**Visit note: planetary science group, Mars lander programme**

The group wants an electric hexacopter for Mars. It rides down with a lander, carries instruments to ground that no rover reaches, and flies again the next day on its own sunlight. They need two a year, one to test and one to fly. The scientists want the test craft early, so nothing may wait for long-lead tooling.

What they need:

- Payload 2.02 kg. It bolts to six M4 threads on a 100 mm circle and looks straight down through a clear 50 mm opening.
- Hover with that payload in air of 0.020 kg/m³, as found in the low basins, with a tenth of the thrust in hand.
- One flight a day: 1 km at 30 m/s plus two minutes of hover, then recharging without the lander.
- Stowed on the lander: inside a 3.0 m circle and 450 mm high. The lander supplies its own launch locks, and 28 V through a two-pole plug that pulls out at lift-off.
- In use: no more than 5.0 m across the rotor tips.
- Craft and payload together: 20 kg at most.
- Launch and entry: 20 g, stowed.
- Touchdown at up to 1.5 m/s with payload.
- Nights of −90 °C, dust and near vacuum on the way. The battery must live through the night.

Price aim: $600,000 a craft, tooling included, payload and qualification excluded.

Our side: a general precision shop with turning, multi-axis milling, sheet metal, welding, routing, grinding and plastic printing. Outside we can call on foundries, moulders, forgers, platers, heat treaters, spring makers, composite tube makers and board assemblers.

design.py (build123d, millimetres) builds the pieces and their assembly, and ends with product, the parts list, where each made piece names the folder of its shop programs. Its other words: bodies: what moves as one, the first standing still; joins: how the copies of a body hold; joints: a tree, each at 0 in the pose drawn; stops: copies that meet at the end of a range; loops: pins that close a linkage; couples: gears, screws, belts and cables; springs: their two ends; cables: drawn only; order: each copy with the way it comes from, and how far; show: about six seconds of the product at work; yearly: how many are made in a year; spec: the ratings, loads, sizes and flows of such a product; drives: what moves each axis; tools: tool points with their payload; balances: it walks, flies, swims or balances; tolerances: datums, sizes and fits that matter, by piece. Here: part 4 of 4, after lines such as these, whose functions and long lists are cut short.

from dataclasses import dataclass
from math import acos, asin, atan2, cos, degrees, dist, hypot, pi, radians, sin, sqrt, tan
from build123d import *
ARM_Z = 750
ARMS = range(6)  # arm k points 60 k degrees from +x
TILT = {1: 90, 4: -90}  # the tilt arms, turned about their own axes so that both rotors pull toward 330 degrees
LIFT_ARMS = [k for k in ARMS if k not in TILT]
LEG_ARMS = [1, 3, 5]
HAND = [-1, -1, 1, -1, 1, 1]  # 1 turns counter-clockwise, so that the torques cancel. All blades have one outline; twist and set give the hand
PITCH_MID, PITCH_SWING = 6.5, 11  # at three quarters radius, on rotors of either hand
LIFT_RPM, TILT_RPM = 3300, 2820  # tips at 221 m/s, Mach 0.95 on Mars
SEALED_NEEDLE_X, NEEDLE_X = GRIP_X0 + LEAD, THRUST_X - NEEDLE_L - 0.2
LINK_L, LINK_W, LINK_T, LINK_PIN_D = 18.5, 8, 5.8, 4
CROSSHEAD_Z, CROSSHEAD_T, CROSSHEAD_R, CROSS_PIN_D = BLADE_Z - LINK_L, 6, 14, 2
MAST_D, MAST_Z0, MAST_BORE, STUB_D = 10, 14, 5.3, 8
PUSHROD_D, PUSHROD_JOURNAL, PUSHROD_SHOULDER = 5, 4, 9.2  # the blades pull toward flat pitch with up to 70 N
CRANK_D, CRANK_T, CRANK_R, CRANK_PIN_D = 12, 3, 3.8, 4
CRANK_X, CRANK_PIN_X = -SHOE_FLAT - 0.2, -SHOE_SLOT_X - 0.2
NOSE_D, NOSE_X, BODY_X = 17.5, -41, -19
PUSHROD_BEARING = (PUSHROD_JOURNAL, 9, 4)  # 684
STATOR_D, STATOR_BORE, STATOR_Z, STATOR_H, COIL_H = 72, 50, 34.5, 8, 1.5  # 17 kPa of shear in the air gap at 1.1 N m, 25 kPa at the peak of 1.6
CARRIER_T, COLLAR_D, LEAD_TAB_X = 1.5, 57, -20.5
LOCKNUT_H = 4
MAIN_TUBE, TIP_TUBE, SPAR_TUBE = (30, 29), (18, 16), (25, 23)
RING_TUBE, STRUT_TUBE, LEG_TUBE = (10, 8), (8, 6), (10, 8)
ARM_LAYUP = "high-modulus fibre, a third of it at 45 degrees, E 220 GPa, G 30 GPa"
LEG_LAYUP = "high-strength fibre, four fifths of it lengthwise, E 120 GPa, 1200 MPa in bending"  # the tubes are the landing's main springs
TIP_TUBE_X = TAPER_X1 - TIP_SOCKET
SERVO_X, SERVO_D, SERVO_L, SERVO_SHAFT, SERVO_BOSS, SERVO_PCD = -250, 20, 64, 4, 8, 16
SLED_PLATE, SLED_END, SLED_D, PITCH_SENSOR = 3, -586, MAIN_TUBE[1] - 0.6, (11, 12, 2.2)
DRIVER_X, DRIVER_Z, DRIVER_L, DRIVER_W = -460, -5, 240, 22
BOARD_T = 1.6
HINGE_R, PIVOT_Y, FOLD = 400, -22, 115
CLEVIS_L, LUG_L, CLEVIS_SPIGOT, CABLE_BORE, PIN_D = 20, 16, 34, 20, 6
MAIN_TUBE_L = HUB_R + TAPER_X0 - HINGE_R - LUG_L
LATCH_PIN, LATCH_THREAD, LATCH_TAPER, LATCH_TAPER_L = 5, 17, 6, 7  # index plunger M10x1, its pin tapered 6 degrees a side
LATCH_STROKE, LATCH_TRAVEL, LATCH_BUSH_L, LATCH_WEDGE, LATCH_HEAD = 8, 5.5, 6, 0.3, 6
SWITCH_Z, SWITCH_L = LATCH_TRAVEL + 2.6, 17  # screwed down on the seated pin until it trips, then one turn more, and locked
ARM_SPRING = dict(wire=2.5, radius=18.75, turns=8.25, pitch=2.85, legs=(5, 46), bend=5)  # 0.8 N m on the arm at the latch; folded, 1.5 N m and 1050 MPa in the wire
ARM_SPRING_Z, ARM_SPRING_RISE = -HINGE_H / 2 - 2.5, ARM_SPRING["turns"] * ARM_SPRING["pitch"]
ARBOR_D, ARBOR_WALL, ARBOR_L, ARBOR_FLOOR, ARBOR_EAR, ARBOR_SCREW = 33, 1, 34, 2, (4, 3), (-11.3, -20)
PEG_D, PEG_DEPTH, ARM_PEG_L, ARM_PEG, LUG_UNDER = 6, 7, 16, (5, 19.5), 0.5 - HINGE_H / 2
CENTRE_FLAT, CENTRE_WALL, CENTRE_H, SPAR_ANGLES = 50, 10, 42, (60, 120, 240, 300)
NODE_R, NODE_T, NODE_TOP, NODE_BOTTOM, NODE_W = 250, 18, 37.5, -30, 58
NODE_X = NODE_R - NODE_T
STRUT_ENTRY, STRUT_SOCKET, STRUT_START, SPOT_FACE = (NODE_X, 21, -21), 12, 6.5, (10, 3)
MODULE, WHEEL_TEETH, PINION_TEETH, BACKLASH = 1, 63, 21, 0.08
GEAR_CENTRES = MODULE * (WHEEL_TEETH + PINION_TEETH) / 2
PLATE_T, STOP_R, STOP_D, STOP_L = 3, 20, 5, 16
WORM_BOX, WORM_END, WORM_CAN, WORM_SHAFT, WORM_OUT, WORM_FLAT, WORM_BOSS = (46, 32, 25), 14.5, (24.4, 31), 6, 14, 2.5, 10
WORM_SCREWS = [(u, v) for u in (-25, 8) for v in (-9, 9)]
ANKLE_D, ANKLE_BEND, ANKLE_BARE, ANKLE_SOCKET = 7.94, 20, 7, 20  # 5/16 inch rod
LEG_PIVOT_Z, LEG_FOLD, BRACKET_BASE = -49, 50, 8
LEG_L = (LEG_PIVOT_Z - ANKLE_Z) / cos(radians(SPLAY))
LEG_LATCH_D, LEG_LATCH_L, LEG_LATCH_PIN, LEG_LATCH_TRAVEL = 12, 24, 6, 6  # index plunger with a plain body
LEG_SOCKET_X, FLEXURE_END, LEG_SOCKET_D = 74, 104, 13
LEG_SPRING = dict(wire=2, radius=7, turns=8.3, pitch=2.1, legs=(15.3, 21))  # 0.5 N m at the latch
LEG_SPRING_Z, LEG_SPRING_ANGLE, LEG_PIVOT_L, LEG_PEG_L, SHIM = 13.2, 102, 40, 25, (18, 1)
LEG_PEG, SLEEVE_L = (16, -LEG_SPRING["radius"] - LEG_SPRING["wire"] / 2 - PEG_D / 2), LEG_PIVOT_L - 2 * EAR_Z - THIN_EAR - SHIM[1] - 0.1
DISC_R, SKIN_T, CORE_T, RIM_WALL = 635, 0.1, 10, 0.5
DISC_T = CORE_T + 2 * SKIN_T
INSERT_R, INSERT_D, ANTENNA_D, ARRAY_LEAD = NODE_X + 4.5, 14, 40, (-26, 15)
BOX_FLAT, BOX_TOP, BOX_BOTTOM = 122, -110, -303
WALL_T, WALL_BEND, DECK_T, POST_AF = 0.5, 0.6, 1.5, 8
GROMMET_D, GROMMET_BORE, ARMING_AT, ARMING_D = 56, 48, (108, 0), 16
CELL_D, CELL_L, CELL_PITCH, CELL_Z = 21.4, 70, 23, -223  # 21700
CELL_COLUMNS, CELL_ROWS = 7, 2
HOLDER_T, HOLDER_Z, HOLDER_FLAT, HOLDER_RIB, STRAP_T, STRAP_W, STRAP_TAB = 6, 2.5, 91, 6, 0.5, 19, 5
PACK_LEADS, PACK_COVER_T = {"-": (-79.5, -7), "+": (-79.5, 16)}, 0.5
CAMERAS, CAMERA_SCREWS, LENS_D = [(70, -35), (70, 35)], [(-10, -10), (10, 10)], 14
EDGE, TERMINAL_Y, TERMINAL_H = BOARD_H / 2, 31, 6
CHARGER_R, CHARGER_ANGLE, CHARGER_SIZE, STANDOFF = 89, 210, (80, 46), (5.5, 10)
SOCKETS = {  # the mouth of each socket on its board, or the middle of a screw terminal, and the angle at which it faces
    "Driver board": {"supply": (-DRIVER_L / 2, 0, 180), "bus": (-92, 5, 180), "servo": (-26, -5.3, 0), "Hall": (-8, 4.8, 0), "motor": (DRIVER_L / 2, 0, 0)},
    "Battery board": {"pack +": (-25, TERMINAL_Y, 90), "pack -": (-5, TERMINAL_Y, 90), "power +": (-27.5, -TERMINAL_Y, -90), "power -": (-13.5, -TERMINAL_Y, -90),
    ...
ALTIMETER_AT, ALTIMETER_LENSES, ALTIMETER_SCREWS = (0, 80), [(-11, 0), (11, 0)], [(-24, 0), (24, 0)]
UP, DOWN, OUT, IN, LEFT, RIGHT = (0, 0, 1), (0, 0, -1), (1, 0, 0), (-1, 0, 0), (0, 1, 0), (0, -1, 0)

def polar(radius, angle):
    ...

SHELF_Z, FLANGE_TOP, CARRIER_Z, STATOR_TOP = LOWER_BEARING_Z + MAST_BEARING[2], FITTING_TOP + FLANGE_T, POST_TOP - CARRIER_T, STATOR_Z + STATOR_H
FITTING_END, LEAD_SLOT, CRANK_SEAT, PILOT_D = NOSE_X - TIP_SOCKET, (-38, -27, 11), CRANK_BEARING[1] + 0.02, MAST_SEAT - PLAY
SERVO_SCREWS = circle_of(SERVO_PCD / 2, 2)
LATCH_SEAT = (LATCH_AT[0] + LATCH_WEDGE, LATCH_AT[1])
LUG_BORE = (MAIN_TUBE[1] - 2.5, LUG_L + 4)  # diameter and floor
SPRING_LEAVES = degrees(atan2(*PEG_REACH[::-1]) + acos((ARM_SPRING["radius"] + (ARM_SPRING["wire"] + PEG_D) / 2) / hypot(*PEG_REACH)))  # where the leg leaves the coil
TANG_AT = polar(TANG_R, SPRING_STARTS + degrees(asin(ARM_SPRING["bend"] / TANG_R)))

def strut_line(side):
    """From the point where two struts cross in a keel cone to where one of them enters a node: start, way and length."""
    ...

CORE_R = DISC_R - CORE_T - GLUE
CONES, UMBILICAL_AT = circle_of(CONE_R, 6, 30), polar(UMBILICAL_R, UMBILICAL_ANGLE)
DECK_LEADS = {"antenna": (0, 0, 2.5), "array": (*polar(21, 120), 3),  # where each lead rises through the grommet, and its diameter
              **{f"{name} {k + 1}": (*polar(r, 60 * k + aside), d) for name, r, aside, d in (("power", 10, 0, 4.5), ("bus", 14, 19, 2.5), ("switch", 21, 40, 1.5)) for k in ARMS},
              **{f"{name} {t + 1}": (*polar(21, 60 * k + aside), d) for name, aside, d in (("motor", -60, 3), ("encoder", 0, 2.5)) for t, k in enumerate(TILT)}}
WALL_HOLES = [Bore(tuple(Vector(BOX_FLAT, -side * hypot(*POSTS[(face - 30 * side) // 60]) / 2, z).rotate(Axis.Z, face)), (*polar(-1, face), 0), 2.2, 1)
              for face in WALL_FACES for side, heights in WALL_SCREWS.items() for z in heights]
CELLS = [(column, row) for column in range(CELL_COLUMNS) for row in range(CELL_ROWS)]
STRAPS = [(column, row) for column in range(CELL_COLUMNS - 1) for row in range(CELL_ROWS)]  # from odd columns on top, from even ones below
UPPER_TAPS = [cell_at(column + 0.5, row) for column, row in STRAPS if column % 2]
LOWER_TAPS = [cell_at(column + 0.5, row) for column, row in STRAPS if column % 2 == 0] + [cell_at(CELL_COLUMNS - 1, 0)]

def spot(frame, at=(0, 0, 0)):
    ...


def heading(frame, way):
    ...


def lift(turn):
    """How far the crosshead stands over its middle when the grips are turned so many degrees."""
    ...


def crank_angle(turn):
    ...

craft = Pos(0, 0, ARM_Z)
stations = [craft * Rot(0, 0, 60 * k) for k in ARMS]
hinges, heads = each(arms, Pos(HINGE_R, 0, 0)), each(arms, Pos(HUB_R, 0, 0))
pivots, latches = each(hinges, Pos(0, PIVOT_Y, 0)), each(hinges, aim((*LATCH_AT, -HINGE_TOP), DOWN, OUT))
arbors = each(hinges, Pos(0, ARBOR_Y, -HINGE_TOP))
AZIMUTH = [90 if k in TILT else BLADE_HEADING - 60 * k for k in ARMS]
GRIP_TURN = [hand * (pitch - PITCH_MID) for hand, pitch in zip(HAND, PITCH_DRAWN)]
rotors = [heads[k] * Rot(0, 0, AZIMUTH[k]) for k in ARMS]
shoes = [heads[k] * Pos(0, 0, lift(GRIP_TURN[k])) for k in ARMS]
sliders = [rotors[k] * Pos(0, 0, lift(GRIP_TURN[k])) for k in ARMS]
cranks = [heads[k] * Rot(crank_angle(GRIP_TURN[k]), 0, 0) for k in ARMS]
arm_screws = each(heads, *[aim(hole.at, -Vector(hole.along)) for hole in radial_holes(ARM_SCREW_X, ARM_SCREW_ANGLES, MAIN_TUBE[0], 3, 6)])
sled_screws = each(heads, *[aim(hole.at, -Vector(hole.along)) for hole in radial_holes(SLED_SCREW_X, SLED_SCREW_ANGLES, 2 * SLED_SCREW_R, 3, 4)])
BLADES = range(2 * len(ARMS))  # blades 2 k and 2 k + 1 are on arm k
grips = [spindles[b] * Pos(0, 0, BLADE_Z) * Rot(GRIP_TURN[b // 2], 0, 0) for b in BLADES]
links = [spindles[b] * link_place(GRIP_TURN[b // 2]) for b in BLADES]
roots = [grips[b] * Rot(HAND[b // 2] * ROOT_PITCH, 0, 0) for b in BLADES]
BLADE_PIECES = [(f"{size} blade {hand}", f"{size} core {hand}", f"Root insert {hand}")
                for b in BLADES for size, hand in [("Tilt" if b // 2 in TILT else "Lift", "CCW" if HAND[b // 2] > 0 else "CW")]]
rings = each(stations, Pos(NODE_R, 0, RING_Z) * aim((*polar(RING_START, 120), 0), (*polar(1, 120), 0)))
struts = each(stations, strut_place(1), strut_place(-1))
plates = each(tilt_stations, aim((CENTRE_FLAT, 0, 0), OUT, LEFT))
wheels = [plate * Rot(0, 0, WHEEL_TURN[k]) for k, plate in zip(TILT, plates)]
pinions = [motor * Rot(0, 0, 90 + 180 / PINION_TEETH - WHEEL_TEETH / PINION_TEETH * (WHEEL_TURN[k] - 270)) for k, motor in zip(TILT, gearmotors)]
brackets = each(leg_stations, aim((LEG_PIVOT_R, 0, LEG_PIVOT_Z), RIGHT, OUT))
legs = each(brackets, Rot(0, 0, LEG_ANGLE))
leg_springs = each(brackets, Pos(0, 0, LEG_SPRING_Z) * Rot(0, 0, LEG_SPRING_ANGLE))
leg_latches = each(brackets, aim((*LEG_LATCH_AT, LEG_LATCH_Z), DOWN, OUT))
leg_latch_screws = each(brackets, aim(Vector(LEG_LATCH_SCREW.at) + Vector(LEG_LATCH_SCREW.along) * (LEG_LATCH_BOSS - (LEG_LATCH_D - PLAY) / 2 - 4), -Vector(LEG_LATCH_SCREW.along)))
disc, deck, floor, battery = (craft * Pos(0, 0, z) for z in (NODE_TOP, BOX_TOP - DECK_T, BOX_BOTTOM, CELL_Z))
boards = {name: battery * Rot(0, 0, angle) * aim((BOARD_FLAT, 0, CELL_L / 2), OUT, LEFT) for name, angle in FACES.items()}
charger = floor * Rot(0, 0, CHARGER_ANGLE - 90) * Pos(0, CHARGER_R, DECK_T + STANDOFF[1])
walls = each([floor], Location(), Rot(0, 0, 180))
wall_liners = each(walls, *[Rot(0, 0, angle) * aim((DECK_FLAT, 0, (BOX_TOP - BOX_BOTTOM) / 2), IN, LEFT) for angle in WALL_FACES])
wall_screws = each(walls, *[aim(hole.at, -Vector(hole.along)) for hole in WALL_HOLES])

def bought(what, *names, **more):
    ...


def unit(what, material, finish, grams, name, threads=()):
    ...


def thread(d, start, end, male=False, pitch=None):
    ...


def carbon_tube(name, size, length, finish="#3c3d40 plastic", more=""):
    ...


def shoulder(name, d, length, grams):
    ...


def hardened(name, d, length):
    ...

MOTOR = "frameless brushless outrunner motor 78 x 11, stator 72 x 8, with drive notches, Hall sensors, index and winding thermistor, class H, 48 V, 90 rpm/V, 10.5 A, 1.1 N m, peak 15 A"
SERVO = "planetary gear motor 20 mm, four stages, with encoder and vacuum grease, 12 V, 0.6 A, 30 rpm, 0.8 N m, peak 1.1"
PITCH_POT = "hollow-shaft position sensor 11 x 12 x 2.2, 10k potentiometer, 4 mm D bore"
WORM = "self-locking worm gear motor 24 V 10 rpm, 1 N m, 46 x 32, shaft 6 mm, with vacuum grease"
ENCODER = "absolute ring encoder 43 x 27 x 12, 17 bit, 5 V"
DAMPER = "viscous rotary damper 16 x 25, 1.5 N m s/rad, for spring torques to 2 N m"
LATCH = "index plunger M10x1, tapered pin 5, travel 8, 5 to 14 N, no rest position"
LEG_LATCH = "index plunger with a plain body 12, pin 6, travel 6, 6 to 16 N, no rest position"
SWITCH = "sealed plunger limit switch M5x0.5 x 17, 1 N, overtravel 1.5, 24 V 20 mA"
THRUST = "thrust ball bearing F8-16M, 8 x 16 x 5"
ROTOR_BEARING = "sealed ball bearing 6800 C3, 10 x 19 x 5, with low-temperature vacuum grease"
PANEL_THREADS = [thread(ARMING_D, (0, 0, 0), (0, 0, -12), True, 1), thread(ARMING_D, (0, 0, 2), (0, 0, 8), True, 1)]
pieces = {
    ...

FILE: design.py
    **carbon_tube("Strut", STRUT_TUBE, strut_line(1)[2] + STRUT_SOCKET - STRUT_START - 1),
    **carbon_tube("Main tube", MAIN_TUBE, MAIN_TUBE_L, "#55585e plastic", f", of {ARM_LAYUP}, with two 3.2 mm holes and one of 3"),
    **carbon_tube("Tip tube", TIP_TUBE, NOSE_X - TIP_TUBE_X, more=f", of {ARM_LAYUP}, in 180 C resin, with two 3 mm holes"),
    **carbon_tube("Leg tube", LEG_TUBE, LEG_L - ANKLE_BARE - LEG_SOCKET_X - 1, "#77787a plastic", f", of {LEG_LAYUP}"),
    **unit(f"vented aramid honeycomb sheet, 4.8 mm cells, 24 kg/m3, {CORE_T} thick, cut to {2 * CORE_R:.0f} across, with eight holes", "aramid paper", "#b8863b plastic",
           round(pi * CORE_R ** 2 * CORE_T * 24e-6), "Disc core"),
    **unit(f"PEEK tube 20 x 18, cut to {CLEVIS_L}", "PEEK", "#c9b999 plastic", 1.6, "Clevis liner"),
    **unit(f"PEEK tube 20 x 18, cut to {LUG_BORE[1]}", "PEEK", "#c9b999 plastic", 1.6, "Lug liner"),
    **unit(f"PEEK tube 10 x 6, cut to {SLEEVE_L:.1f}", "PEEK", "#c9b999 plastic", 1.3, "Spring sleeve"),
    **unit(MOTOR, "electrical steel and copper", "copper", 135, "Stator"),
    **unit(MOTOR, "steel and magnets", "#656c78 paint", 41, "Magnet ring"),
    **unit(SERVO, "steel", "nickel", 85, "Pitch servo", [thread(2, (x, y, 0), (x, y, -4)) for x, y in SERVO_SCREWS]),
    **unit(SERVO, "steel", "steel", 2, "Pitch servo shaft"),
    **unit(PITCH_POT, "PPS", "black plastic", 0.3, "Pitch sensor"),
    **unit(PITCH_POT, "PPS", "white plastic", 0.1, "Pitch sensor rotor"),
    **unit(WORM, "zinc alloy", "zinc alloy", 147, "Tilt gearmotor", [thread(3, (x, y, 0), (x, y, -5.6)) for x, y in WORM_SCREWS]),
    **unit(WORM, "steel", "steel", 8.6, "Tilt gearmotor shaft"),
    **unit(ENCODER, "aluminium", "black", 12, "Tilt encoder reader"),
    **unit(ENCODER, "aluminium", "aluminium", 7, "Tilt encoder ring"),
    **unit(DAMPER, "zinc alloy", "zinc alloy", 18, "Damper case"),
    **unit(DAMPER, "zinc alloy", "zinc alloy", 10, "Damper rotor"),
    **unit(LATCH, "zinc steel", "zinc steel", 10, "Latch body", [thread(10, (0, 0, -1), (0, 0, -LATCH_THREAD), True, 1)]),
    **unit(LATCH, "steel pin with a PA6 knob", "black", 10, "Latch pin"),
    **unit("hardened locating bush 8 x 6 for a tapered 5 mm index pin", "hardened steel, 60 HRC", "ground steel", 1.6, "Latch bush"),
    **unit(LEG_LATCH, "steel", "blackened steel", 13, "Leg latch body"),
    **unit(LEG_LATCH, "steel pin with a PA6 knob", "black", 12, "Leg latch pin"),
    **unit(SWITCH, "stainless steel", "stainless steel", 2.3, "Hinge switch", [thread(5, (0, 0, 0), (0, 0, SWITCH_L), True, 0.5)]),
    **unit(SWITCH, "hardened stainless steel", "stainless steel", 0.2, "Hinge switch plunger"),
    **unit("wrapped PTFE-lined dry bush 6 x 8 x 6", "steel, bronze and PTFE", "tin", 0.9, "Hinge bush"),
    **unit("wrapped PTFE-lined dry bush 6 x 8 x 8", "steel, bronze and PTFE", "tin", 1.2, "Pilot bush"),
    **unit("wrapped PTFE-lined dry bush 10 x 12 x 6", "steel, bronze and PTFE", "tin", 1.4, "Crosshead bush"),
    **unit("needle bearing HK0808 with vacuum grease, 8 x 12 x 8", "bearing steel", "bright steel", 2.7, "Needle bearing"),
    **unit("needle bearing HK0810-RS with one seal and vacuum grease, 8 x 12 x 10", "bearing steel", "bright steel", 3, "Sealed needle bearing"),
    **unit(THRUST, "bearing steel", "bright steel", 1.5, "Thrust bearing housing washer"),
    **unit(THRUST, "bearing steel", "bright steel", 2.5, "Thrust bearing balls and shaft washer"),
    **unit("large washer 5.3 x 15 x 1.2, 300 HV, ISO 7093", "hardened steel", "steel", 1.5, "Spindle washer"),
    **unit("tungsten balance washer 3.2 x 10 x 1, picked from a set of 7 to 14 across when the rotor is balanced", "tungsten alloy", "steel", 1.3, "Balance washer"),
    **bought("flat wire snap ring for a 9 bore, 0.55 thick", "Shoe ring", material="spring steel", finish="stainless steel", grams=0.1, flexible=True),
    **bought("flat wire snap ring for a 19 bore, 0.8 thick", "Post ring", material="spring steel", finish="stainless steel", grams=0.5, flexible=True),
    **bought("wave spring washer for a 19 bearing, 16 x 18.8 x 0.3, 2.6 free, 30 N at 1.6", "Wave spring", material="stainless spring steel", finish="stainless steel", grams=0.18, flexible=True),
    **unit("spacer sleeve 2.3 x 3 x 1.7", "stainless steel", "stainless steel", 0.04, "Driver sleeve"),
    **unit("hexagon standoff M3 x 10, female-female, 5.5 across flats", "aluminium", "aluminium", 0.5, "Charger standoff", [thread(3, (0, 0, 0), (0, 0, STANDOFF[1]))]),
    **unit("spacer ring 6 x 8 x 4", "steel", "steel", 0.7, "Crank spacer"),
    **unit("washer 6 x 18 x 1", "steel", "steel", 1.8, "Pivot shim"),
    **unit("bearing locknut KM0, M10x0.75", "steel", "steel", 4, "Locknut", [thread(MAST_D, (0, 0, 0), (0, 0, LOCKNUT_H), pitch=0.75)]),
    **unit("triple-junction solar cell laminate, 1.2 m2, 28 V 4 A", "germanium cells under glass", "#3a3a38 plastic", 600, "Solar array"),
    **unit("UHF patch antenna 40 x 11, SMA", "ceramic", "#3a3a38 plastic", 35, "Antenna"),
    **unit("rubber grommet for a 56 mm hole, 1.5 mm panel", "silicone", "black rubber", 7, "Grommet"),
    **unit("RTV silicone foam, poured round the leads", "silicone foam", "grey rubber", 4, "Harness seal"),
    **unit("GX16 panel socket, 4 pins, 125 V, 5 A", "zinc alloy", "nickel", 9, "Arming socket", PANEL_THREADS),
    **unit("sealed breakaway panel socket M16, 2 pins, 125 V, 5 A", "zinc alloy", "nickel", 9, "Umbilical socket", PANEL_THREADS[:1]),
    **bought("hex lock nut M16x1", "Arming socket nut", "Umbilical socket nut", material="brass", finish="nickel", grams=3, threads=[thread(ARMING_D, (0, 0, 0), (0, 0, 3), pitch=1)]),
    **unit("GX16 shorting plug, 4 pins, two links", "zinc alloy", "red plastic", 15, "Arming plug", [thread(ARMING_D, (0, 0, 2.5), (0, 0, 8), pitch=1)]),
    **unit("vision computer 84 x 66, eight 64-bit cores, 4 GB, two camera ports, 9 to 36 V 8 W", "FR4 and aluminium", "black", 70, "Vision computer"),
    **unit("fused silica window 56 x 1", "glass", "clear", 5.4, "Payload window"),
    **unit("board camera 28 x 28 with lens, 5 V 1 W", "aluminium", "black", 40, "Camera", [thread(3, (x, y, 0), (x, y, 6)) for x, y in CAMERA_SCREWS]),
    **unit("laser altimeter 56 x 40 x 20, 5 V 0.7 W", "ABS", "black plastic", 35, "Altimeter", [thread(3, (x, y, 0), (x, y, 6)) for x, y in ALTIMETER_SCREWS]),
    **unit("polyimide film heater 157 x 42, 50 V 10 W, with thermistor, thermostat and thermal fuse", "polyimide", "#c8791e plastic", 5, "Battery heater"),
    **shoulder("Link screw", LINK_PIN_D, 6, 1.7), **shoulder("Leg spring peg", PEG_D, LEG_PEG_L, 9.3), **shoulder("Leg pivot", PIN_D, LEG_PIVOT_L, 12.6),
    **unit("tabless lithium-ion cell 21700, 3.6 V, 4.5 Ah, 60 A, 6 milliohm", "steel", "steel", 69, "Cell"),
    **bought("BEARING 6805", "Tilt bearing inner ring", "Tilt bearing outer ring"),
    **unit(ROTOR_BEARING, "bearing steel", "bright steel", 2, "Mast bearing inner ring"),
    **unit(ROTOR_BEARING, "bearing steel", "bright steel", 3.6, "Mast bearing outer ring"),
    **bought("BEARING 684", "Pushrod bearing inner ring", "Pushrod bearing outer ring"),
    **bought("BEARING 686", "Crank bearing inner ring", "Crank bearing outer ring"),
    **hardened("Cross pin", CROSS_PIN_D, 20), **hardened("Stop pin", STOP_D, STOP_L), **hardened("Short spring peg", PEG_D, ARM_PEG_L),
    **bought("ISO2338 2x8", "Rod pin"), **bought("ISO2338 2x5", "Stator key", "Ring key"),
    **bought("ISO2338 3x3", "Clocking pin"), **bought("ISO2338 3x6", "Reducer pin"), **bought("ISO2338 3x8", "Plate pin"), **bought("ISO2338 3x10", "Spar pin"),
    **bought("ISO2338 3x14", "Yoke pin"), **bought("ISO2338 4x6", "Wheel pin"), **bought("ISO2338 4x16", "Tang pin"),
    **bought("ISO4026 M3x4", "Coupling set screw", "Sled screw"), **bought("ISO4026 M3x5", "Pinion set screw"),
    **bought("ISO4026 M4x4", "Leg latch screw"), **bought("ISO4026 M4x5", "Hinge set screw"),
    **bought("ISO4762 M2x6", "Servo screw"), **bought("ISO4762 M3x12", "Battery screw"), **bought("ISO4762 M3x6", "Motor screw"),
    **bought("ISO4762 M4x10", "Bracket screw"), **bought("ISO4762 M4x20", "Keel screw"), **bought("ISO7045 M2x5", "Wall screw", finish="blackened steel"),
    **bought("ISO7380 M3x6", "Arm screw", "Cover screw", "Sensor screw", "Charger screw"), **bought("ISO7380 M3x8", "Plate screw", "Arbor screw", "Deck screw", "Leg damper screw"),
    **bought("ISO7380 M3x10", "Damper screw"), **bought("ISO7380 M3x12", "Floor screw"), **bought("ISO7380 M3x14", "Eccentric screw"), **bought("ISO7380 M3x22", "Blade bolt"),
    **bought("ISO7380 M5x10", "Spindle screw"),
    **bought("ISO10642 M3x8", "Bell screw", "Gearmotor screw"), **bought("ISO10642 M4x20", "Disc screw", finish="blackened steel"),
    **bought("TAPPING 2.2x6.5", "Driver screw", "Guard screw"), **bought("TAPPING 2.9x9.5", "Board screw"),
    **bought("ISO4035 M3", "Pushrod nut"), **bought("ISO4035 M5x0.5", "Switch nut"), **bought("ISO4032 M6", "Yoke nut"),
    **bought("ISO4017 M4x12", "Leg stop screw"), **bought("ISO4035 M4", "Leg stop nut"),
}


# ================================================================ bodies, joins, joints and order of assembly
def one(piece, k=0):
    return f"{piece}-{k + 1}"


def own(k, *names):
    """The k-th copy of each of these pieces; (piece, n) stands for the k-th set of n copies."""
    return [one(name[0], k * name[1] + i) if isinstance(name, tuple) else one(name, k) for name in names for i in range(name[1] if isinstance(name, tuple) else 1)]


def join(how, k, *pairs):
    return [[*own(k, a, b), how] for a, b in pairs]


def put(names, frame=None, way=None, travel=0):
    step = {"put": [names] if isinstance(names, str) else names}
    return {**step, "from": heading(frame, way), "travel": travel} if way else step


def group(name, steps, frame, way, travel):
    return [{"group": name, "steps": steps}, put("@" + name, frame, way, travel)]


def joint(name, kind, on, moves, frame, at, axis, span=None, **more):
    return {"name": name, "type": kind, "on": on, "moves": moves, "at": spot(frame, at), "axis": heading(frame, axis), **({"range": [round(v, 3) for v in span]} if span else {}), **more}


def bearing(name, k):
    return own(k, f"{name} inner ring", f"{name} outer ring")


def node_of(k):
    return one("Tilt node", list(TILT).index(k)) if k in TILT else one("Node", LIFT_ARMS.index(k))


def blade_of(b):
    """Its skin, core and root insert."""
    return [one(piece, sum(piece in earlier for earlier in BLADE_PIECES[:b])) for piece in BLADE_PIECES[b]]


def root_of(k):
    """The body that carries arm k's hinge."""
    return f"tilt shaft {k + 1}" if k in TILT else "frame"


ORIGIN = (0, 0, 0)
HOVER = {f"tilt {k + 1}": -90 for k in TILT}
PARKED = {f"rotor {k + 1}": -HAND[k] * ((AZIMUTH[k] + 90) % 180 - 90) for k in ARMS}  # blades along their arms
bodies, joins, joints, loops, couples, stops, springs, drives = {"frame": ["Centre hub-1"]}, [], [], [], [], [], [], []
order = [put("Centre hub-1")]

# Tilt drives. The shafts are bonded in for life; with the cover slid back, the pinion comes off by its set screw and the gearmotor by four screws.
for t, k in enumerate(TILT):
    n, station, plate, axis = k + 1, stations[k], plates[t], (TILT[k] / 90, 0, 0)
    bodies[f"tilt shaft {n}"] = own(t, "Tilt shaft", "Tilt wheel", ("Wheel pin", 2), "Stop pin", "Tilt encoder ring", ("Tilt bearing inner ring", 2))
    bodies[f"tilt pinion {n}"] = own(t, "Tilt gearmotor shaft", "Tilt pinion", "Pinion set screw")
    joints += [joint(f"tilt {n}", "hinge", "frame", f"tilt shaft {n}", station, (NODE_R, 0, 0), axis, (-90, 0)),
               joint(f"tilt motor {n}", "hinge", "frame", f"tilt pinion {n}", station, (CENTRE_FLAT, 0, -GEAR_CENTRES), axis)]
    couples.append({"follows": f"tilt motor {n}", "drive": f"tilt {n}", "ratio": -WHEEL_TEETH / PINION_TEETH, "between": own(t, "Tilt pinion", "Tilt wheel")})
    stops += [{"joint": f"tilt {n}", "at": end, "between": own(t, "Stop pin", "Tilt plate")} for end in (-90, 0)]
    drives.append({"joint": f"tilt {n}", "by": own(t, "Tilt gearmotor", "Tilt gearmotor shaft"), "rated": 2.8, "peak": 4.2, "speed": 16, "brake": True})
    joins += join("press", t, ("Stop pin", "Tilt wheel")) + join("glue", t, ("Tilt encoder ring", "Tilt shaft"), ("Tilt encoder reader", "Tilt node"), ("Tilt wheel", "Tilt shaft"))
    joins += [[pin, one("Tilt wheel", t), "press"] for pin in own(t, ("Wheel pin", 2))] + [[ring, one("Tilt shaft", t), "glue"] for ring in own(t, ("Tilt bearing inner ring", 2))]
    joins += [[pin, "Centre hub-1", "press"] for pin in own(t, ("Plate pin", 2))]
    joins += [[other, one("Tilt shaft", t), "glue"] for other in (one("Hinge clevis", k), one("Clocking pin", 3 * k))]
    order += [put(bearing("Tilt bearing", 2 * t), station, OUT, 30), put(own(t, ("Plate pin", 2)), station, OUT, 15),
              *group(f"tilt drive {n}", [put(own(t, "Tilt gearmotor", "Tilt gearmotor shaft")), put(one("Tilt plate", t), plate, UP, 25), put(own(t, ("Gearmotor screw", 4)), plate, UP, 25),
                                         put(one("Tilt pinion", t), plate, UP, 25), put(one("Pinion set screw", t), pinions[t], OUT, 120)], station, OUT, 70),
              put(own(t, ("Plate screw", 4)), plate, UP, 30),
              *group(f"tilt shaft {n}", [put(one("Tilt shaft", t)), put(one("Tilt wheel", t), station, IN, 40), put(one("Wheel pin", 2 * t), wheels[t], OUT, 30),
                                         put(one("Wheel pin", 2 * t + 1), wheels[t], IN, 30), put(one("Stop pin", t), plate, DOWN, 30)], station, OUT, 40),
              put(one("Gear cover", t), station, OUT, 340), put(own(t, ("Cover screw", 2)), station, OUT, 25),
              *group(f"tilt node {n}", [put(node_of(k)), put(bearing("Tilt bearing", 2 * t + 1), station, IN, 25),
                                        put(own(t, "Tilt encoder reader", "Tilt encoder ring"), station, IN, 15)], station, OUT, 170)]

# The truss is bonded in a jig; ring tubes and struts slide in through one fitting into the next.
for i, k in enumerate(LIFT_ARMS):
    joins += [[one("Spar", i), other, "glue"] for other in ("Centre hub-1", node_of(k), one("Hinge clevis", k), one("Spar pin", i), one("Clocking pin", 3 * k))] + [[one("Spar pin", i), "Centre hub-1", "glue"]]
    order += [put(one("Spar", i), stations[k], OUT, 400), put(one("Spar pin", i), craft, UP, 15), put(node_of(k), stations[k], OUT, 170)]
for k in ARMS:
    joins += [[one("Ring tube", k), node_of(end % 6), "glue"] for end in (k, k + 1)]
    order.append(put(one("Ring tube", k), rings[k], DOWN, 500))
for k in ARMS:
    order.append(put(one("Keel cone", k), craft, DOWN, 30))
    for s in (2 * k, (2 * k + 3) % 12):
        joins += [[one("Strut", s), other, "glue"] for other in (one("Keel cone", k), node_of(s // 2))]
        order.append(put(one("Strut", s), struts[s], DOWN, 230))

# Arms, each with its hinge, pitch servo, motor and rotor head. The tip draws out of the main tube on its two coiled leads, until their plugs show.
# The launch locks that keep arms and legs folded belong to the lander
for k in ARMS:
    n, hinge, head, rotor, crank, turn = k + 1, hinges[k], heads[k], rotors[k], cranks[k], GRIP_TURN[k]
    arm, root, pair = f"arm {n}", root_of(k), (2 * k, 2 * k + 1)
    clevis_pin, lug_pin, fitting_pin = own(k, ("Clocking pin", 3))
    bodies[root] += own(k, "Hinge clevis", "Clevis liner", "Hinge bush", "Pilot bush", "Spring arbor", "Arbor screw", "Damper case", "Damper screw", "Arm spring", "Latch body") + [clevis_pin]
    bodies[f"arm latch pin {n}"] = own(k, "Latch pin")
    bodies[arm] = own(k, "Main tube", ("Arm screw", 2), "Hinge lug", "Lug liner", "Hinge pin", "Hinge set screw", "Damper rotor", "Short spring peg", "Latch bush", "Hinge switch", "Hinge switch plunger",
                      "Switch nut", "Reducer", "Reducer pin", "Tip tube", "Tip fitting", ("Crank bearing outer ring", 2), "Servo sled", ("Sled screw", 2), "Driver board", ("Driver screw", 3),
                      ("Driver sleeve", 2), "Wave spring", "Post ring",
                      "Pitch servo", ("Servo screw", 2), "Pitch sensor", "Motor post", ("Motor screw", 3), "Stator", "Stator key", ("Mast bearing outer ring", 2)) + [lug_pin, fitting_pin]
    bodies[f"crank {n}"] = own(k, "Torque rod", "Pitch servo shaft", "Pitch sensor rotor", "Coupling", ("Coupling set screw", 2), "Crank", "Rod pin", ("Crank bearing inner ring", 2), "Crank spacer")
    bodies[f"shoe {n}"] = own(k, "Shoe", "Pushrod bearing outer ring", "Shoe ring")
    bodies[f"mast {n}"] = own(k, "Mast", ("Mast bearing inner ring", 2), "Bearing spacer", "Locknut", "Bell", "Magnet ring", ("Ring key", 2), ("Bell screw", 3), "Yoke", "Yoke pin", "Yoke nut",
                              ("Thrust bearing balls and shaft washer", 2), ("Spindle washer", 2), ("Spindle screw", 2))
    bodies[f"crosshead {n}"] = own(k, "Crosshead", ("Crosshead bush", 2), "Pushrod", "Pushrod nut", "Pushrod bearing inner ring", "Cross pin", ("Tracking eccentric", 2), ("Eccentric screw", 2))
    # The arms fold together like a pinwheel: one swings clear only while its neighbours are half way.
    halfway = {name: value for j in ARMS if j != k for name, value in ((f"arm latch {j + 1}", LATCH_TRAVEL), (f"fold {j + 1}", FOLD / 2))}
    stroke = [lift(side * PITCH_SWING) - lift(turn) for side in (1, -1)]
    joints += [joint(f"arm latch {n}", "slide", root, f"arm latch pin {n}", latches[k], ORIGIN, UP, (0, LATCH_TRAVEL)),
               joint(f"fold {n}", "hinge", root, arm, pivots[k], ORIGIN, DOWN, (0, FOLD), after={**HOVER, **PARKED, f"arm latch {n}": LATCH_TRAVEL, **halfway}, holds_by=own(k, "Latch pin", "Latch bush")),
               joint(f"rotor {n}", "hinge", arm, f"mast {n}", head, (0, 0, STATOR_Z), (0, 0, HAND[k])),
               joint(f"collective {n}", "hinge", arm, f"crank {n}", head, (CRANK_X, 0, 0), (-HAND[k], 0, 0),
                     [-HAND[k] * (crank_angle(side * HAND[k] * PITCH_SWING) - crank_angle(turn)) for side in (-1, 1)]),
               joint(f"shoe lift {n}", "slide", arm, f"shoe {n}", shoes[k], ORIGIN, UP, stroke),
               joint(f"crosshead lift {n}", "slide", f"mast {n}", f"crosshead {n}", sliders[k], (0, 0, CROSSHEAD_Z), UP, stroke)]
    loops += [{"type": "slot", "between": [f"shoe {n}", f"crank {n}"], "at": spot(crank, ((CRANK_X + CRANK_PIN_X) / 2, CRANK_R, 0)), "axis": heading(head, OUT), "along": heading(head, LEFT)},
              {"between": [f"shoe {n}", f"crosshead {n}"], "at": spot(shoes[k], (0, 0, PUSHROD_SHOULDER - PUSHROD_BEARING[2] / 2)), "axis": heading(head, UP)}]
    stops += [{"joint": f"fold {n}", "at": end, "between": own(k, "Hinge lug", "Hinge clevis")} for end in (0, FOLD)]
    springs.append({"copy": one("Arm spring", k), "from": [root, spot(arbors[k], (*TANG_AT, -ARBOR_L))],
                    "to": [arm, spot(hinge, Vector(*ARM_PEG, ARM_SPRING_Z) - polar((PEG_D + ARM_SPRING["wire"]) / 2, SPRING_LEAVES))]})
    drives += [{"joint": f"rotor {n}", "by": own(k, "Stator", "Magnet ring"), "rated": 1.1, "peak": 1.6, "speed": 6 * (TILT_RPM if k in TILT else LIFT_RPM)},
               {"joint": f"collective {n}", "by": own(k, "Pitch servo", "Pitch servo shaft"), "rated": 0.8, "peak": 1.1, "speed": 180}]
    joins += join("glue", k, ("Hinge lug", "Main tube"), ("Tip tube", "Reducer"), ("Reducer pin", "Reducer"), ("Tip fitting", "Tip tube"), ("Pitch sensor", "Servo sled"),
                  ("Stator", "Motor post"), ("Magnet ring", "Bell"), ("Clevis liner", "Hinge clevis"), ("Lug liner", "Hinge lug"), ("Cross pin", "Crosshead"), ("Cross pin", "Pushrod"))
    joins += [[pin, one(piece, k), "glue"] for pin, piece in ((clevis_pin, "Hinge clevis"), (lug_pin, "Hinge lug"), (lug_pin, "Main tube"), (fitting_pin, "Tip fitting"), (fitting_pin, "Tip tube"))]
    joins += [[ring, one(seat, k), "glue"] for name, seat in (("Crank bearing inner ring", "Crank"), ("Crank bearing outer ring", "Tip fitting")) for ring in own(k, (name, 2))]
    joins += join("press", k, ("Yoke pin", "Yoke"), ("Pushrod bearing outer ring", "Shoe"), ("Hinge bush", "Hinge clevis"), ("Pilot bush", "Hinge clevis"), ("Short spring peg", "Hinge lug"), ("Latch bush", "Hinge lug"),
                  ("Rod pin", "Crank"), ("Rod pin", "Torque rod"), ("Stator key", "Motor post"))
    joins += [[copy, one(seat, k), "press"] for name, seat in (("Crosshead bush", "Crosshead"), ("Ring key", "Bell")) for copy in own(k, (name, 2))]

    crosshead = [put(one("Crosshead", k)), put(one("Crosshead bush", 2 * k), head, UP, 10), put(one("Crosshead bush", 2 * k + 1), head, DOWN, 10)]
    drive = [put(one("Motor post", k)), put(one("Wave spring", k), head, UP, 15), put(bearing("Mast bearing", 2 * k + 1), head, UP, 15), put(one("Bearing spacer", k), head, DOWN, 35),
             put(bearing("Mast bearing", 2 * k), head, DOWN, 20), put(one("Post ring", k), head, DOWN, 10),
             put(one("Stator key", k), head, UP, 20), put(one("Stator", k), head, DOWN, 45), put(one("Mast", k), head, UP, 45), put(one("Locknut", k), head, DOWN, 15),
             *group(f"bell {n}", [put(one("Bell", k)), put(own(k, ("Ring key", 2)), head, UP, 10), put(one("Magnet ring", k), head, DOWN, 25)], head, UP, 65),
             put(own(k, ("Bell screw", 3)), head, UP, 50),
             *group(f"crosshead {n}", crosshead, head, UP, 45), put(one("Yoke", k), head, UP, 30), put(one("Yoke pin", k), rotor, LEFT, 45), put(one("Yoke nut", k), head, UP, 15)]
    for b in pair:
        side, grip, (skin, core, insert), spar = f"{n}{'ab'[b % 2]}", grips[b], blade_of(b), one("Blade spar", b)
        bodies[f"blade {side}"] = blade_of(b) + own(b, "Blade spar", "Link screw", "Grip", "Needle bearing", "Sealed needle bearing", "Thrust bearing housing washer", "Tang pin", "Balance washer", "Blade bolt")
        bodies[f"link {side}"] = own(b, "Pitch link")
        joints += [joint(f"blade pitch {side}", "hinge", f"mast {n}", f"blade {side}", grip, (NEEDLE_X, 0, 0), (HAND[k], 0, 0), [swing - HAND[k] * turn for swing in (-PITCH_SWING, PITCH_SWING)]),
                   joint(f"link swing {side}", "hinge", f"crosshead {n}", f"link {side}", links[b], (0, 0, LINK_T / 2), UP)]
        loops.append({"between": [f"link {side}", f"blade {side}"], "at": spot(links[b], (LINK_L, 0, LINK_T / 2)), "axis": heading(grip, OUT)})
        joins += [[skin, core, "glue"], [skin, spar, "glue"], [core, spar, "glue"], [spar, insert, "glue"], [one("Tang pin", b), insert, "press"],
                  *join("glue", b, ("Thrust bearing housing washer", "Grip"))]
        joins += join("press", b, ("Needle bearing", "Grip"), ("Sealed needle bearing", "Grip"))
        drive += [*group(f"grip {side}", [put(one("Grip", b)), put(one("Needle bearing", b), grip, IN, 25), put(one("Sealed needle bearing", b), grip, IN, 15),
                                          put(own(b, "Thrust bearing housing washer", "Thrust bearing balls and shaft washer"), grip, OUT, 25)], grip, OUT, 55),
                  put(one("Spindle washer", b), grip, OUT, 25), put(one("Spindle screw", b), grip, OUT, 35), put(one("Pitch link", b), grip, OUT, 15),
                  put(own(b, "Link screw", "Tracking eccentric"), grip, OUT, 25), put(one("Eccentric screw", b), grip, OUT, 25)]
    # Shoe and crank are joined in the open fitting, in sight; the motor's leads are threaded behind the crank's bearings, and get their plugs last.
    pushrod = [put(one("Pushrod", k)), put(bearing("Pushrod bearing", k), head, DOWN, 15), put(one("Pushrod nut", k), head, DOWN, 10)]
    shoe = [put(one("Shoe", k)), *group(f"pushrod {n}", pushrod, head, UP, 15), put(one("Shoe ring", k), head, UP, 55)]
    rod = [put(one("Crank", k)), put(bearing("Crank bearing", 2 * k), head, IN, 25), put(one("Crank spacer", k), head, IN, 20), put(bearing("Crank bearing", 2 * k + 1), head, IN, 15),
           put(one("Torque rod", k), head, IN, 15), put(one("Rod pin", k), crank, UP, 15)]
    sled = [put(one("Servo sled", k)), {"put": own(k, "Pitch servo", "Pitch servo shaft"), "path": [heading(head, (-14, 0, 0)), heading(head, (0, 0, 30))]}, put(own(k, ("Servo screw", 2)), head, OUT, 45),
            put(own(k, "Pitch sensor", "Pitch sensor rotor"), head, OUT, 40), put(one("Coupling", k), head, OUT, 40), put(one("Coupling set screw", 2 * k), crank, UP, 25),
            put(one("Driver board", k), head, UP, 30), put(own(k, ("Driver sleeve", 2)), head, UP, 30), put(own(k, ("Driver screw", 3)), head, UP, 30)]
    tip = [put(one("Tip fitting", k)), *group(f"shoe {n}", shoe, head, UP, 30), *group(f"torque rod {n}", rod, head, IN, 70), *group(f"rotor drive {n}", drive, head, UP, 60),
           put(own(k, ("Motor screw", 3)), head, DOWN, 35), put(one("Cross pin", k), rotor, LEFT, 60),
           put(one("Tip tube", k), head, IN, 200), put(fitting_pin, head, DOWN, 20), put(one("Reducer", k), head, IN, 80), put(one("Reducer pin", k), head, UP, 15),
           *group(f"servo {n}", sled, head, IN, 35), *[put(one("Sled screw", i), sled_screws[i], UP, 15) for i in pair], put(one("Coupling set screw", 2 * k + 1), crank, UP, 25)]
    lug = [put(one("Hinge lug", k)), put(one("Lug liner", k), hinge, IN, 50), put(own(k, "Short spring peg", "Latch bush"), hinge, DOWN, 30),
           put(own(k, "Hinge switch", "Hinge switch plunger"), hinge, UP, 20), put(one("Switch nut", k), hinge, UP, 15)]
    clevis = [put(one("Hinge clevis", k)), put(one("Hinge bush", k), hinge, UP, 15), put(one("Pilot bush", k), hinge, DOWN, 15), put(one("Clevis liner", k), hinge, OUT, 65)]
    order += [*group(f"clevis {n}", clevis, hinge, OUT, 50), put(clevis_pin, hinge, UP, 15),
              *group(arm, [*tip, put(one("Main tube", k), head, IN, 410), *group(f"lug {n}", lug, head, IN, 55), put(lug_pin, head, UP, 15),
                           *[put(one("Arm screw", i), arm_screws[i], UP, 15) for i in pair]], hinge, OUT, 45),
              put(one("Hinge pin", k), hinge, UP, 55), put(one("Hinge set screw", k), hinge, RIGHT, 15),
              *group(f"arbor {n}", [put(one("Spring arbor", k)), put(one("Arm spring", k), hinge, UP, 55)], hinge, DOWN, 20), put(one("Arbor screw", k), hinge, DOWN, 60),
              put(own(k, "Damper case", "Damper rotor"), hinge, DOWN, 55), put(one("Damper screw", k), hinge, DOWN, 60), put(own(k, "Latch body", "Latch pin"), hinge, DOWN, 60)]

# Legs.
for j, k in enumerate(LEG_ARMS):
    n, bracket, leg = j + 1, brackets[j], legs[j]
    bodies[f"leg {n}"] = own(j, "Leg tube", "Leg flexure", "Leg spring peg", "Leg damper", ("Leg damper screw", 2), "Ankle", "Foot")
    bodies[f"leg latch pin {n}"] = own(j, "Leg latch pin")
    joints += [joint(f"leg latch {n}", "slide", "frame", f"leg latch pin {n}", leg_latches[j], ORIGIN, UP, (0, LEG_LATCH_TRAVEL)),
               joint(f"leg fold {n}", "hinge", "frame", f"leg {n}", bracket, ORIGIN, UP, (0, LEG_FOLD), after={f"leg latch {n}": LEG_LATCH_TRAVEL}, holds_by=own(j, "Leg latch pin", "Leg flexure"))]
    stops += [{"joint": f"leg fold {n}", "at": end, "between": own(j, "Leg flexure", stop)} for end, stop in ((0, "Leg stop screw"), (LEG_FOLD, "Leg bracket"))]
    springs.append({"copy": one("Leg spring", j), "from": ["frame", spot(leg_springs[j], (LEG_SPRING["radius"], -LEG_SPRING["legs"][0], -0.5))],
                    "to": [f"leg {n}", spot(leg, (LEG_PEG[0], -LEG_SPRING["radius"], LEG_SPRING_Z + LEG_SPRING["turns"] * LEG_SPRING["pitch"] + 0.7))]})
    joins += join("glue", j, ("Leg tube", "Leg flexure"), ("Ankle", "Leg tube"), ("Foot", "Ankle"))
    order += [*group(f"leg bracket {n}", [put(one("Leg bracket", j)), put(one("Leg stop nut", j), craft, UP, 10), put(one("Leg stop screw", j), craft, UP, 20)], craft, DOWN, 40),
              put(own(j, ("Bracket screw", 2)), craft, DOWN, 90),
              *group(f"leg {n}", [put(one("Leg flexure", j)), put(one("Leg damper", j), leg, LEFT, 20), put(own(j, ("Leg damper screw", 2)), leg, LEFT, 25), put(one("Leg tube", j), leg, OUT, 25),
                                  put(one("Ankle", j), leg, OUT, 35), put(one("Foot", j), craft, DOWN, 15)], bracket, OUT, 70),
              put(one("Spring sleeve", j), bracket, UP, 25), put(one("Leg spring", j), bracket, UP, 25), put(one("Pivot shim", j), bracket, UP, 15), put(one("Leg pivot", j), bracket, UP, 60),
              put(one("Leg spring peg", j), bracket, UP, 45), put(own(j, "Leg latch body", "Leg latch pin"), bracket, DOWN, 25), put(one("Leg latch screw", j), leg_latch_screws[j], UP, 15)]

# Box and battery. The harness is plugged in from the open sides, and the walls go on last.
joins += [[liner, one("Box wall", w), "glue"] for w in (0, 1) for liner in own(w, ("Wall liner", 3))]
joins += [["Deck liner-1", "Deck-1", "glue"], ["Payload frame-1", "Floor-1", "glue"], ["Payload window-1", "Floor-1", "glue"], ["Terminal guard-1", "Battery board-1", "glue"]]
joins += [[cell, holder, "glue"] for cell in own(0, ("Cell", len(CELLS))) for holder in ("Lower cell holder-1", "Upper cell holder-1")]
WELDS = [(one("Cell strap", i), [(column, row), (column + 1, row)]) for i, (column, row) in enumerate(STRAPS)]
WELDS += [("Cross strap-1", CELLS[-CELL_ROWS:]), ("Terminal strap-1", CELLS[:1]), ("Terminal strap-2", CELLS[1:2])]
joins += [[name, one("Cell", CELLS.index(cell)), "weld"] for name, some in WELDS for cell in some]
lower_straps = [one("Cell strap", i) for i, (column, _) in enumerate(STRAPS) if column % 2 == 0] + ["Cross strap-1"]
upper_straps = [name for name, _ in WELDS if name not in lower_straps]
joins += [["Battery heater-1", name, "glue"] for name in lower_straps] + [["Pack cover-1", name, "glue"] for name in upper_straps]
pack = [put("Lower cell holder-1"), put(own(0, ("Cell", len(CELLS))), craft, UP, 15), put("Upper cell holder-1", craft, UP, 15), put(lower_straps, craft, DOWN, 10),
        put(upper_straps, craft, UP, 10), put("Battery heater-1", craft, DOWN, 10), put("Pack cover-1", craft, UP, 10)]
for i, (name, board) in enumerate(boards.items()):
    pack += [put(one(name), board, UP, 30), put(own(i, ("Board screw", 4)), board, UP, 30)]
pack += [put(names, boards["Battery board"], UP, 30) for names in ("Terminal guard-1", "Terminal cover-1", own(0, ("Guard screw", 2)))]
order += [*group("box", [put("Deck-1"), put("Grommet-1", craft, UP, 15), put("Arming socket-1", craft, UP, 25),
                         put("Arming socket nut-1", craft, DOWN, 20), put("Arming plug-1", craft, UP, 20), put("Deck liner-1", craft, DOWN, 20),
                         put(own(0, ("Box post", 6), ("Battery hanger", 4)), craft, DOWN, 20), put(own(0, ("Deck screw", 10)), craft, UP, 40)], craft, DOWN, 500),
          put(own(0, ("Keel screw", 6)), craft, DOWN, 500), *group("battery", pack, craft, DOWN, 450), put(own(0, ("Battery screw", 4)), craft, DOWN, 380),
          *group("tray", [put("Floor-1"), put(own(0, "Payload frame", "Payload window", ("Camera", 2), "Altimeter", ("Charger standoff", 4)), craft, UP, 15),
                          put(own(0, ("Sensor screw", 6), ("Charger screw", 4), "Umbilical socket"), craft, DOWN, 15), put("Umbilical socket nut-1", craft, UP, 15),
                          put("Charger board-1", craft, UP, 15), put(own(1, ("Charger screw", 4)), craft, UP, 20)], craft, DOWN, 320),
          put(own(0, ("Floor screw", 6)), craft, DOWN, 280), {"put": ["Harness seal-1"], "in_place": "poured"}]
for w, wall in enumerate(walls):
    order += [*group(f"wall {w + 1}", [put(one("Box wall", w)), *[put(one("Wall liner", i), wall_liners[i], UP, 20) for i in range(3 * w, 3 * w + 3)]], wall, LEFT, 140),
              *[put(one("Wall screw", i), wall_screws[i], UP, 15) for i in range(len(WALL_HOLES) * w, len(WALL_HOLES) * (w + 1))]]

# Disc, then the blades.
joins += [[skin, other, "glue"] for skin in own(0, ("Disc skin", 2)) for other in ("Disc core-1", "Disc rim-1")] + [["Solar array-1", "Disc skin-2", "glue"]]
joins += [[potted, "Disc core-1", "glue"] for potted in own(0, ("Disc insert", 6), "Antenna")]
order += [*group("disc", [put("Disc skin-1"), put("Disc core-1", craft, UP, 10), put("Disc rim-1", craft, UP, 20), put("Disc skin-2", craft, UP, 10),
                          put(own(0, ("Disc insert", 6), "Antenna"), craft, UP, 25), put("Solar array-1", craft, UP, 10)], craft, UP, 80),
          put(own(0, ("Disc screw", 6)), craft, UP, 70)]
for b in BLADES:
    skin, core, insert = blade_of(b)
    order += [*group(f"blade {b + 1}", [put(core), put(one("Blade spar", b), roots[b], UP, 15), {"put": [skin], "along": core},
                                        put(insert, roots[b], IN, 20), put(one("Tang pin", b), roots[b], UP, 30)], grips[b], OUT, 30),
              put(one("Balance washer", b), grips[b], LEFT, 15), put(one("Blade bolt", b), grips[b], LEFT, 45)]


# ================================================================ harness
cables = []
BEND = 3.6  # radius of a cable's bends, in diameters
PHASE_WIRE, COIL_R = 2.2, 11.3  # each phase has its own PTFE wire of 1.5 mm2
OVER_BOARDS, UNDER_BOARDS, OVER_DECK = BOX_TOP - 19, CELL_Z - 27, BOX_TOP + 22  # the heights at which the harness runs


def on(body, frame, *points):
    return [(body, (frame * Pos(point)).position) for point in points]


def cable(d, finish, *runs):
    """Lays a cable along corners, each on a body, and rounds the corners."""
    corners = [corner for run in runs for corner in run]
    ways = [(b[1] - a[1]).normalized() for a, b in zip(corners, corners[1:])]
    through = [(*corners[0], ways[0])]
    for (body, corner), before, after in zip(corners[1:], ways, ways[1:]):
        half = radians(before.get_angle(after)) / 2
        reach = BEND * d * tan(half)
        middle = [(corner + (after - before).normalized() * (BEND * d * (1 / cos(half) - 1)), (before + after).normalized())] if half > 0.4 else []
        for point, way in [(corner - before * reach, before), *middle, (corner + after * reach, after)]:
            if (point - through[-1][1]).dot(way) > 0.3 * d:
                through.append((body, point, way))
    through.append((*corners[-1], ways[-1]))
    cables.append({"d": d, "finish": f"{finish} rubber", "through": [[body, [round(v, 2) for v in at], [round(v, 4) for v in way]] for body, at, way in through]})


def plug(board, socket, d, level, aside=0):
    """From a socket or screw terminal on a board in the box, straight up or down to that height."""
    x, y, _ = SOCKETS[board][socket]
    height = BOARD_T + (TERMINAL_H if socket[-1] in "+-" else 0.6) + d / 2
    return on("frame", boards[board], *[(x + aside, v, height) for v in (y, level - CELL_Z - CELL_L / 2)])


def through_deck(board, socket, lead, level, top):
    """From a socket on a board's upper edge to the grommet, and up through it."""
    x, y, d = DECK_LEADS[lead]
    return plug(board, socket, d, level) + on("frame", craft, (x, y, level), (x, y, top))


def on_driver(k, socket, d, *beyond, aside=0):
    x, y, _ = SOCKETS["Driver board"][socket]
    return on(f"arm {k + 1}", heads[k], (DRIVER_X + x, y + aside, DRIVER_Z + BOARD_T + 0.6 + d / 2), *beyond)


def on_charger(socket, d, run, level=None):
    """From a socket of the charger straight out, and from there up to that height."""
    x, y, facing = SOCKETS["Charger board"][socket]
    out, height = x + polar(run, facing)[0], BOARD_T + 0.6 + d / 2
    return on("frame", charger, (x, y, height), (out, y, height), *([(out, y, ARM_Z + level - charger.position.Z)] if level else []))


def service_coil(k, phase):
    """Ten loose turns in the main tube, which pay out as the arm folds, and 0.4 m as its tip is drawn out."""
    return on(f"arm {k + 1}", hinges[k], *[(82 + 5.9 * i, *polar(COIL_R / cos(pi / 6), phase + 60 * i)) for i in range(61)])


def to_stator(over_servo, in_tube):
    """Over the servo, beside the torque rod and up beside the post, at these angles round the arm."""
    high, (y, z) = polar(SERVO_D / 2 + 1.7, over_servo), polar(4.6, in_tube)
    return [(SERVO_X - SERVO_L - 6, *high), (SERVO_X + 6, *high), (TIP_TUBE_X - 10, y, z), (LEAD_SLOT[0] + 2, y, z), (LEAD_TAB_X, y, FLANGE_TOP + 10), (LEAD_TAB_X, y, STATOR_Z - COIL_H)]


for k in ARMS:
    n, root, arm = k + 1, root_of(k), f"arm {k + 1}"
    for lead, finish, board, level, (y, z), phase, socket, way_in in (
            ("power", "red", "Power board", OVER_BOARDS, (0, -3.5), -90, "supply", [(DRIVER_X - 140, 0, -0.55)]),
            ("bus", "blue", "Flight board", OVER_BOARDS - 6, (4.5, 3), 60, "bus", [(DRIVER_X - 100, 5, -1.55), (DRIVER_X - 107, 5, 5), (DRIVER_X - 140, 5, 5)])):
        d = DECK_LEADS[f"{lead} {n}"][2]
        cable(d, finish, through_deck(board, arm, f"{lead} {n}", level, z), on("frame", stations[k], (90, y, z)), on(root, hinges[k], (-90, y, z), (-40, y, z)),
              on(arm, hinges[k], (56, y, z)), service_coil(k, phase), on_driver(k, socket, d, *way_in)[::-1])
    for side in (-1, 0, 1):
        cable(PHASE_WIRE, "#3a3a38", on_driver(k, "motor", PHASE_WIRE, (DRIVER_X + 126, 3.5 * side, -1.7), *to_stator(90 - 12 * side, 90 - 31 * side), aside=3.5 * side))
    cable(1.5, "#3a3a38", on_driver(k, "Hall", 1.5, (DRIVER_X - 4, 4.8, -2.05), (DRIVER_X + 3, 4.8, 10.5), *to_stator(66, 32)))
    cable(2, "black", on_driver(k, "servo", 2, (DRIVER_X - 18, -6.3, -1.8), (DRIVER_X - 6, -6.3, 9), (DRIVER_X + 112, -6.3, 9), (DRIVER_X + 134, -6.3, 0), (SERVO_X - SERVO_L, -6.3, 0), aside=-1))
    sensor_x = SERVO_X + SLED_PLATE + PITCH_SENSOR[2] / 2
    cable(1.2, "black", on_driver(k, "servo", 1.2, (DRIVER_X - 18, -4.3, -2.2), (DRIVER_X - 7, -4.8, 10.8), (sensor_x, -4.8, 10.8), (sensor_x, -4.8, PITCH_SENSOR[1] / 2), aside=1))
    # The hinge switch's lead lies along the spar, in a loose bight where the spar turns, and crosses the hinge over its pin.
    switch_top = SWITCH_Z + SWITCH_L
    cable(1.5, "grey", through_deck("Flight board", f"switch {n}", f"switch {n}", OVER_BOARDS - 10, OVER_DECK),
          on("frame", stations[k], (70, 12, OVER_DECK), (150, 12, -55), (205, 31, 2), (NODE_R + 15, 31, 2)),
          on(root, hinges[k], (-95, 26, -22 if k in TILT else 0), (-55, 16, 18), (3, PIVOT_Y - 9, 24)), on(arm, hinges[k], (*LATCH_SEAT, switch_top + 6.5), (*LATCH_SEAT, switch_top)))
for t, k in enumerate(TILT):
    can = (CENTRE_FLAT - WORM_BOX[2] / 2, WORM_END - WORM_BOX[0] - WORM_CAN[1], -GEAR_CENTRES)
    cable(3, "orange", through_deck("Navigation board", f"motor {t + 1}", f"motor {t + 1}", OVER_BOARDS - 3, OVER_DECK + 12),
          on("frame", stations[k], (can[0], can[1] - 12, OVER_DECK + 12), (can[0], can[1] - 12, can[2]), can))
    cable(2.5, "green", through_deck("Navigation board", f"encoder {t + 1}", f"encoder {t + 1}", OVER_BOARDS - 6, OVER_DECK + 4),
          on("frame", stations[k], (110, 0, OVER_DECK + 4), (205, 0, -19), (NODE_X - 5, 0, -19)))
cable(2.5, "brown", through_deck("Radio board", "antenna", "antenna", OVER_BOARDS - 6, NODE_TOP - 6))
cable(3, "white", on_charger("array", 3, 32, OVER_BOARDS + 3),
      on("frame", craft, *[(*DECK_LEADS["array"][:2], z) for z in (OVER_BOARDS + 3, OVER_DECK)], (*ARRAY_LEAD, -50), (*ARRAY_LEAD, NODE_TOP + DISC_T)))
cable(2.5, "orange", plug("Battery board", "arming", 2.5, OVER_BOARDS - 7), on("frame", craft, (0, -32, OVER_BOARDS - 7), (*ARMING_AT, OVER_BOARDS - 7), (*ARMING_AT, BOX_TOP - 12)))
cable(3, "white", on_charger("lander", 3, 20), on("frame", floor, (*UMBILICAL_AT, 34), (*UMBILICAL_AT, 12)))
cable(2.5, "white", on_charger("battery", 2.5, 32, OVER_BOARDS + 3), plug("Battery board", "charger", 2.5, OVER_BOARDS + 3)[::-1])
for finish, pole in (("black", "-"), ("red", "+")):
    cable(5, finish, plug("Battery board", f"pack {pole}", 5, OVER_BOARDS + 4), on("frame", craft, *[(*PACK_LEADS[pole], z) for z in (OVER_BOARDS + 4, CELL_Z + CELL_L + STRAP_T)]))
    cable(5, finish, plug("Battery board", f"power {pole}", 5, UNDER_BOARDS), plug("Power board", f"power {pole}", 5, UNDER_BOARDS)[::-1])
for i, (x, y) in enumerate(UPPER_TAPS):
    cable(1, "white", plug("Battery board", "upper taps", 1, OVER_BOARDS - 12, 1.25 * (i - 2.5)), on("frame", craft, (x, y, OVER_BOARDS - 12), (x, y, CELL_Z + CELL_L + STRAP_T)))
for i, (x, y) in enumerate(LOWER_TAPS):
    edge = y * (1 + (STRAP_W + 1.4) / CELL_PITCH)
    cable(1, "white", plug("Battery board", "lower taps", 1, UNDER_BOARDS + 14, 1.25 * (i - 3)), on("frame", craft, (x, edge, UNDER_BOARDS + 14), (x, edge, CELL_Z - 0.1)))
cable(2, "orange", plug("Battery board", "heater", 2, UNDER_BOARDS + 9), on("frame", craft, (-45, -25, UNDER_BOARDS + 9), (-45, -25, CELL_Z - STRAP_T - 0.3)))
for level, one_end, other_end in ((6, ("Power board", "flight"), ("Flight board", "supply")), (-8, ("Power board", "navigation"), ("Navigation board", "supply")),
                                  (3, ("Flight board", "battery"), ("Battery board", "data")), (-2, ("Flight board", "navigation"), ("Navigation board", "flight")),
                                  (6, ("Flight board", "radio"), ("Radio board", "flight")), (6, ("Navigation board", "computer"), ("Vision computer", "navigation"))):
    cable(2.5, "blue", plug(*one_end, 2.5, UNDER_BOARDS + level), plug(*other_end, 2.5, UNDER_BOARDS + level)[::-1])
for board, socket, at, height in (("Vision computer", "camera 1", CAMERAS[1], 22), ("Vision computer", "camera 2", CAMERAS[0], 22), ("Navigation board", "altimeter", ALTIMETER_AT, 40)):
    level = BOX_BOTTOM + DECK_T + height + 13
    cable(3, "green", plug(board, socket, 3, level), on("frame", craft, (*at, level), (*at, level - 13)))


def spin(turns):
    return {f"rotor {k + 1}": 360 * turns for k in ARMS}


def collective(share):
    return {j["name"]: int(share * j["range"][1]) for j in joints if j["name"].startswith("collective")}


def all_of(name, count, value):
    return {f"{name} {i + 1}": value for i in range(count)}


def stowed(share):
    return {**all_of("arm latch", 6, share * LATCH_TRAVEL), **all_of("leg latch", 3, share * LEG_LATCH_TRAVEL), **all_of("fold", 6, share * FOLD), **all_of("leg fold", 3, share * LEG_FOLD)}


product = {
    "name": "Compound tilt-rotor hexacopter",
    "yearly": 2,
    "pieces": pieces, "bodies": bodies, "joins": joins, "joints": joints, "loops": loops, "couples": couples, "stops": stops, "springs": springs,
    "drives": drives, "order": order,

    "tolerances": {"together": [["Tilt plate", "Centre hub"]]},  # each plate is screwed on with its gears in mesh, and its two dowel holes are then reamed with the hub's
    # Rails:
    #   50.4 V (42 to 58.8), 2.2 kW in hover, which sags the half-charged pack to 47.6 V at 46 A; the drivers share 60 A at most: pack of 14 cells, 227 Wh, by 8 AWG PTFE
    #   leads and guarded screw terminals (M5 plus, M4 minus), through the battery board's 125 A fuse and main switch to the power board.
    #   The pack stores its 180 W of loss: warmed to 10 C for the start, it is half empty and at 47 C after the design flight of 3 minutes; 60 C calls a landing.
    #   50.4 V, 8 A, 15 A peak on one rotor at a time, six times: the power board's 20 A fuses. 12 V 1 A and 3.3 V: made on each driver board.
    #   24 V, from three converters on the power board: 1 A each for the flight board and the payload's socket, 5 A for navigation board, tilt motors and vision computer.
    #   The first two bear 100 V, the third stands behind an overvoltage switch. The flight and navigation boards make their own 5 V and 3.3 V.
    #   28 V 3.3 A from the array, or from the lander by the umbilical socket, by white leads and a 5 A fuse each: to the charger board.
    #   1.5 A up to 57.9 V: from the charger board, by a white lead, to the battery board's charge switch, which the cell monitor opens only on a fault.
    # Each rotor motor: its driver board's bridge, by three phase wires; Hall sensors, index and winding thermistor by a fourth lead. It brakes through the bridge,
    # whose controller reads the bus and eases off at 59 V.
    # Each pitch servo with its encoder, and the absolute pitch sensor: its driver board, by the black leads. Each driver board: red power pair and blue CAN bus (250 kbit/s), through spar and hinge.
    # Each tilt motor: an H bridge on the navigation board, by an orange lead; the worm is its brake. Tilt encoders and altimeter: navigation board; cameras: vision computer; green leads.
    # The tilt rotors start only while both tilt encoders read up, and stay up unless the altimeter shows more than 2 m.
    # They take 5.6 s to swing up, so in landing the craft stays above 2 m until both encoders read up.
    # Each hinge switch, pressed only by a seated latch pin: an input of the flight board, by a grey lead; it inhibits the start, and never stops a motor. Antenna: radio board, brown coaxial cable.
    # Heater with thermistor, and cell taps: battery board. Arming plug: one link in the main switch's enable line, so that pulling it cuts every drive,
    # and one in that of the battery board's own supply, which wakes the cell monitor.
    "cables": cables,
    "tools": [{"on": "Payload frame-1", "at": spot(floor, (0, 0, 35)), "payload_kg": 2.02}],
    "balances": True,
    "show": [{"move": {**spin(1), **collective(0.6), **stowed(0), **{name: 0 for name in HOVER}}, "seconds": 1, "steady": True},
             {"move": {**spin(3), **HOVER}, "seconds": 1.8, "steady": True},
             {"move": {**spin(4), **collective(1)}, "seconds": 1, "steady": True},
             {"move": {**{name: 360 * 4 + angle % 180 for name, angle in PARKED.items()}, **collective(0), **all_of("arm latch", 6, LATCH_TRAVEL), **all_of("leg latch", 3, LEG_LATCH_TRAVEL)}, "seconds": 0.7},
             {"move": stowed(1), "seconds": 1.3},
             {"move": {name: 360 * 4 + angle % 180 + HAND[k] * (104 if k in TILT else 96) for k, (name, angle) in zip(ARMS, PARKED.items())}, "seconds": 0.6}],
    "spec": {"grams": 15640, "volts": 50.4, "hot": {"Battery heater-1": 25}},
}
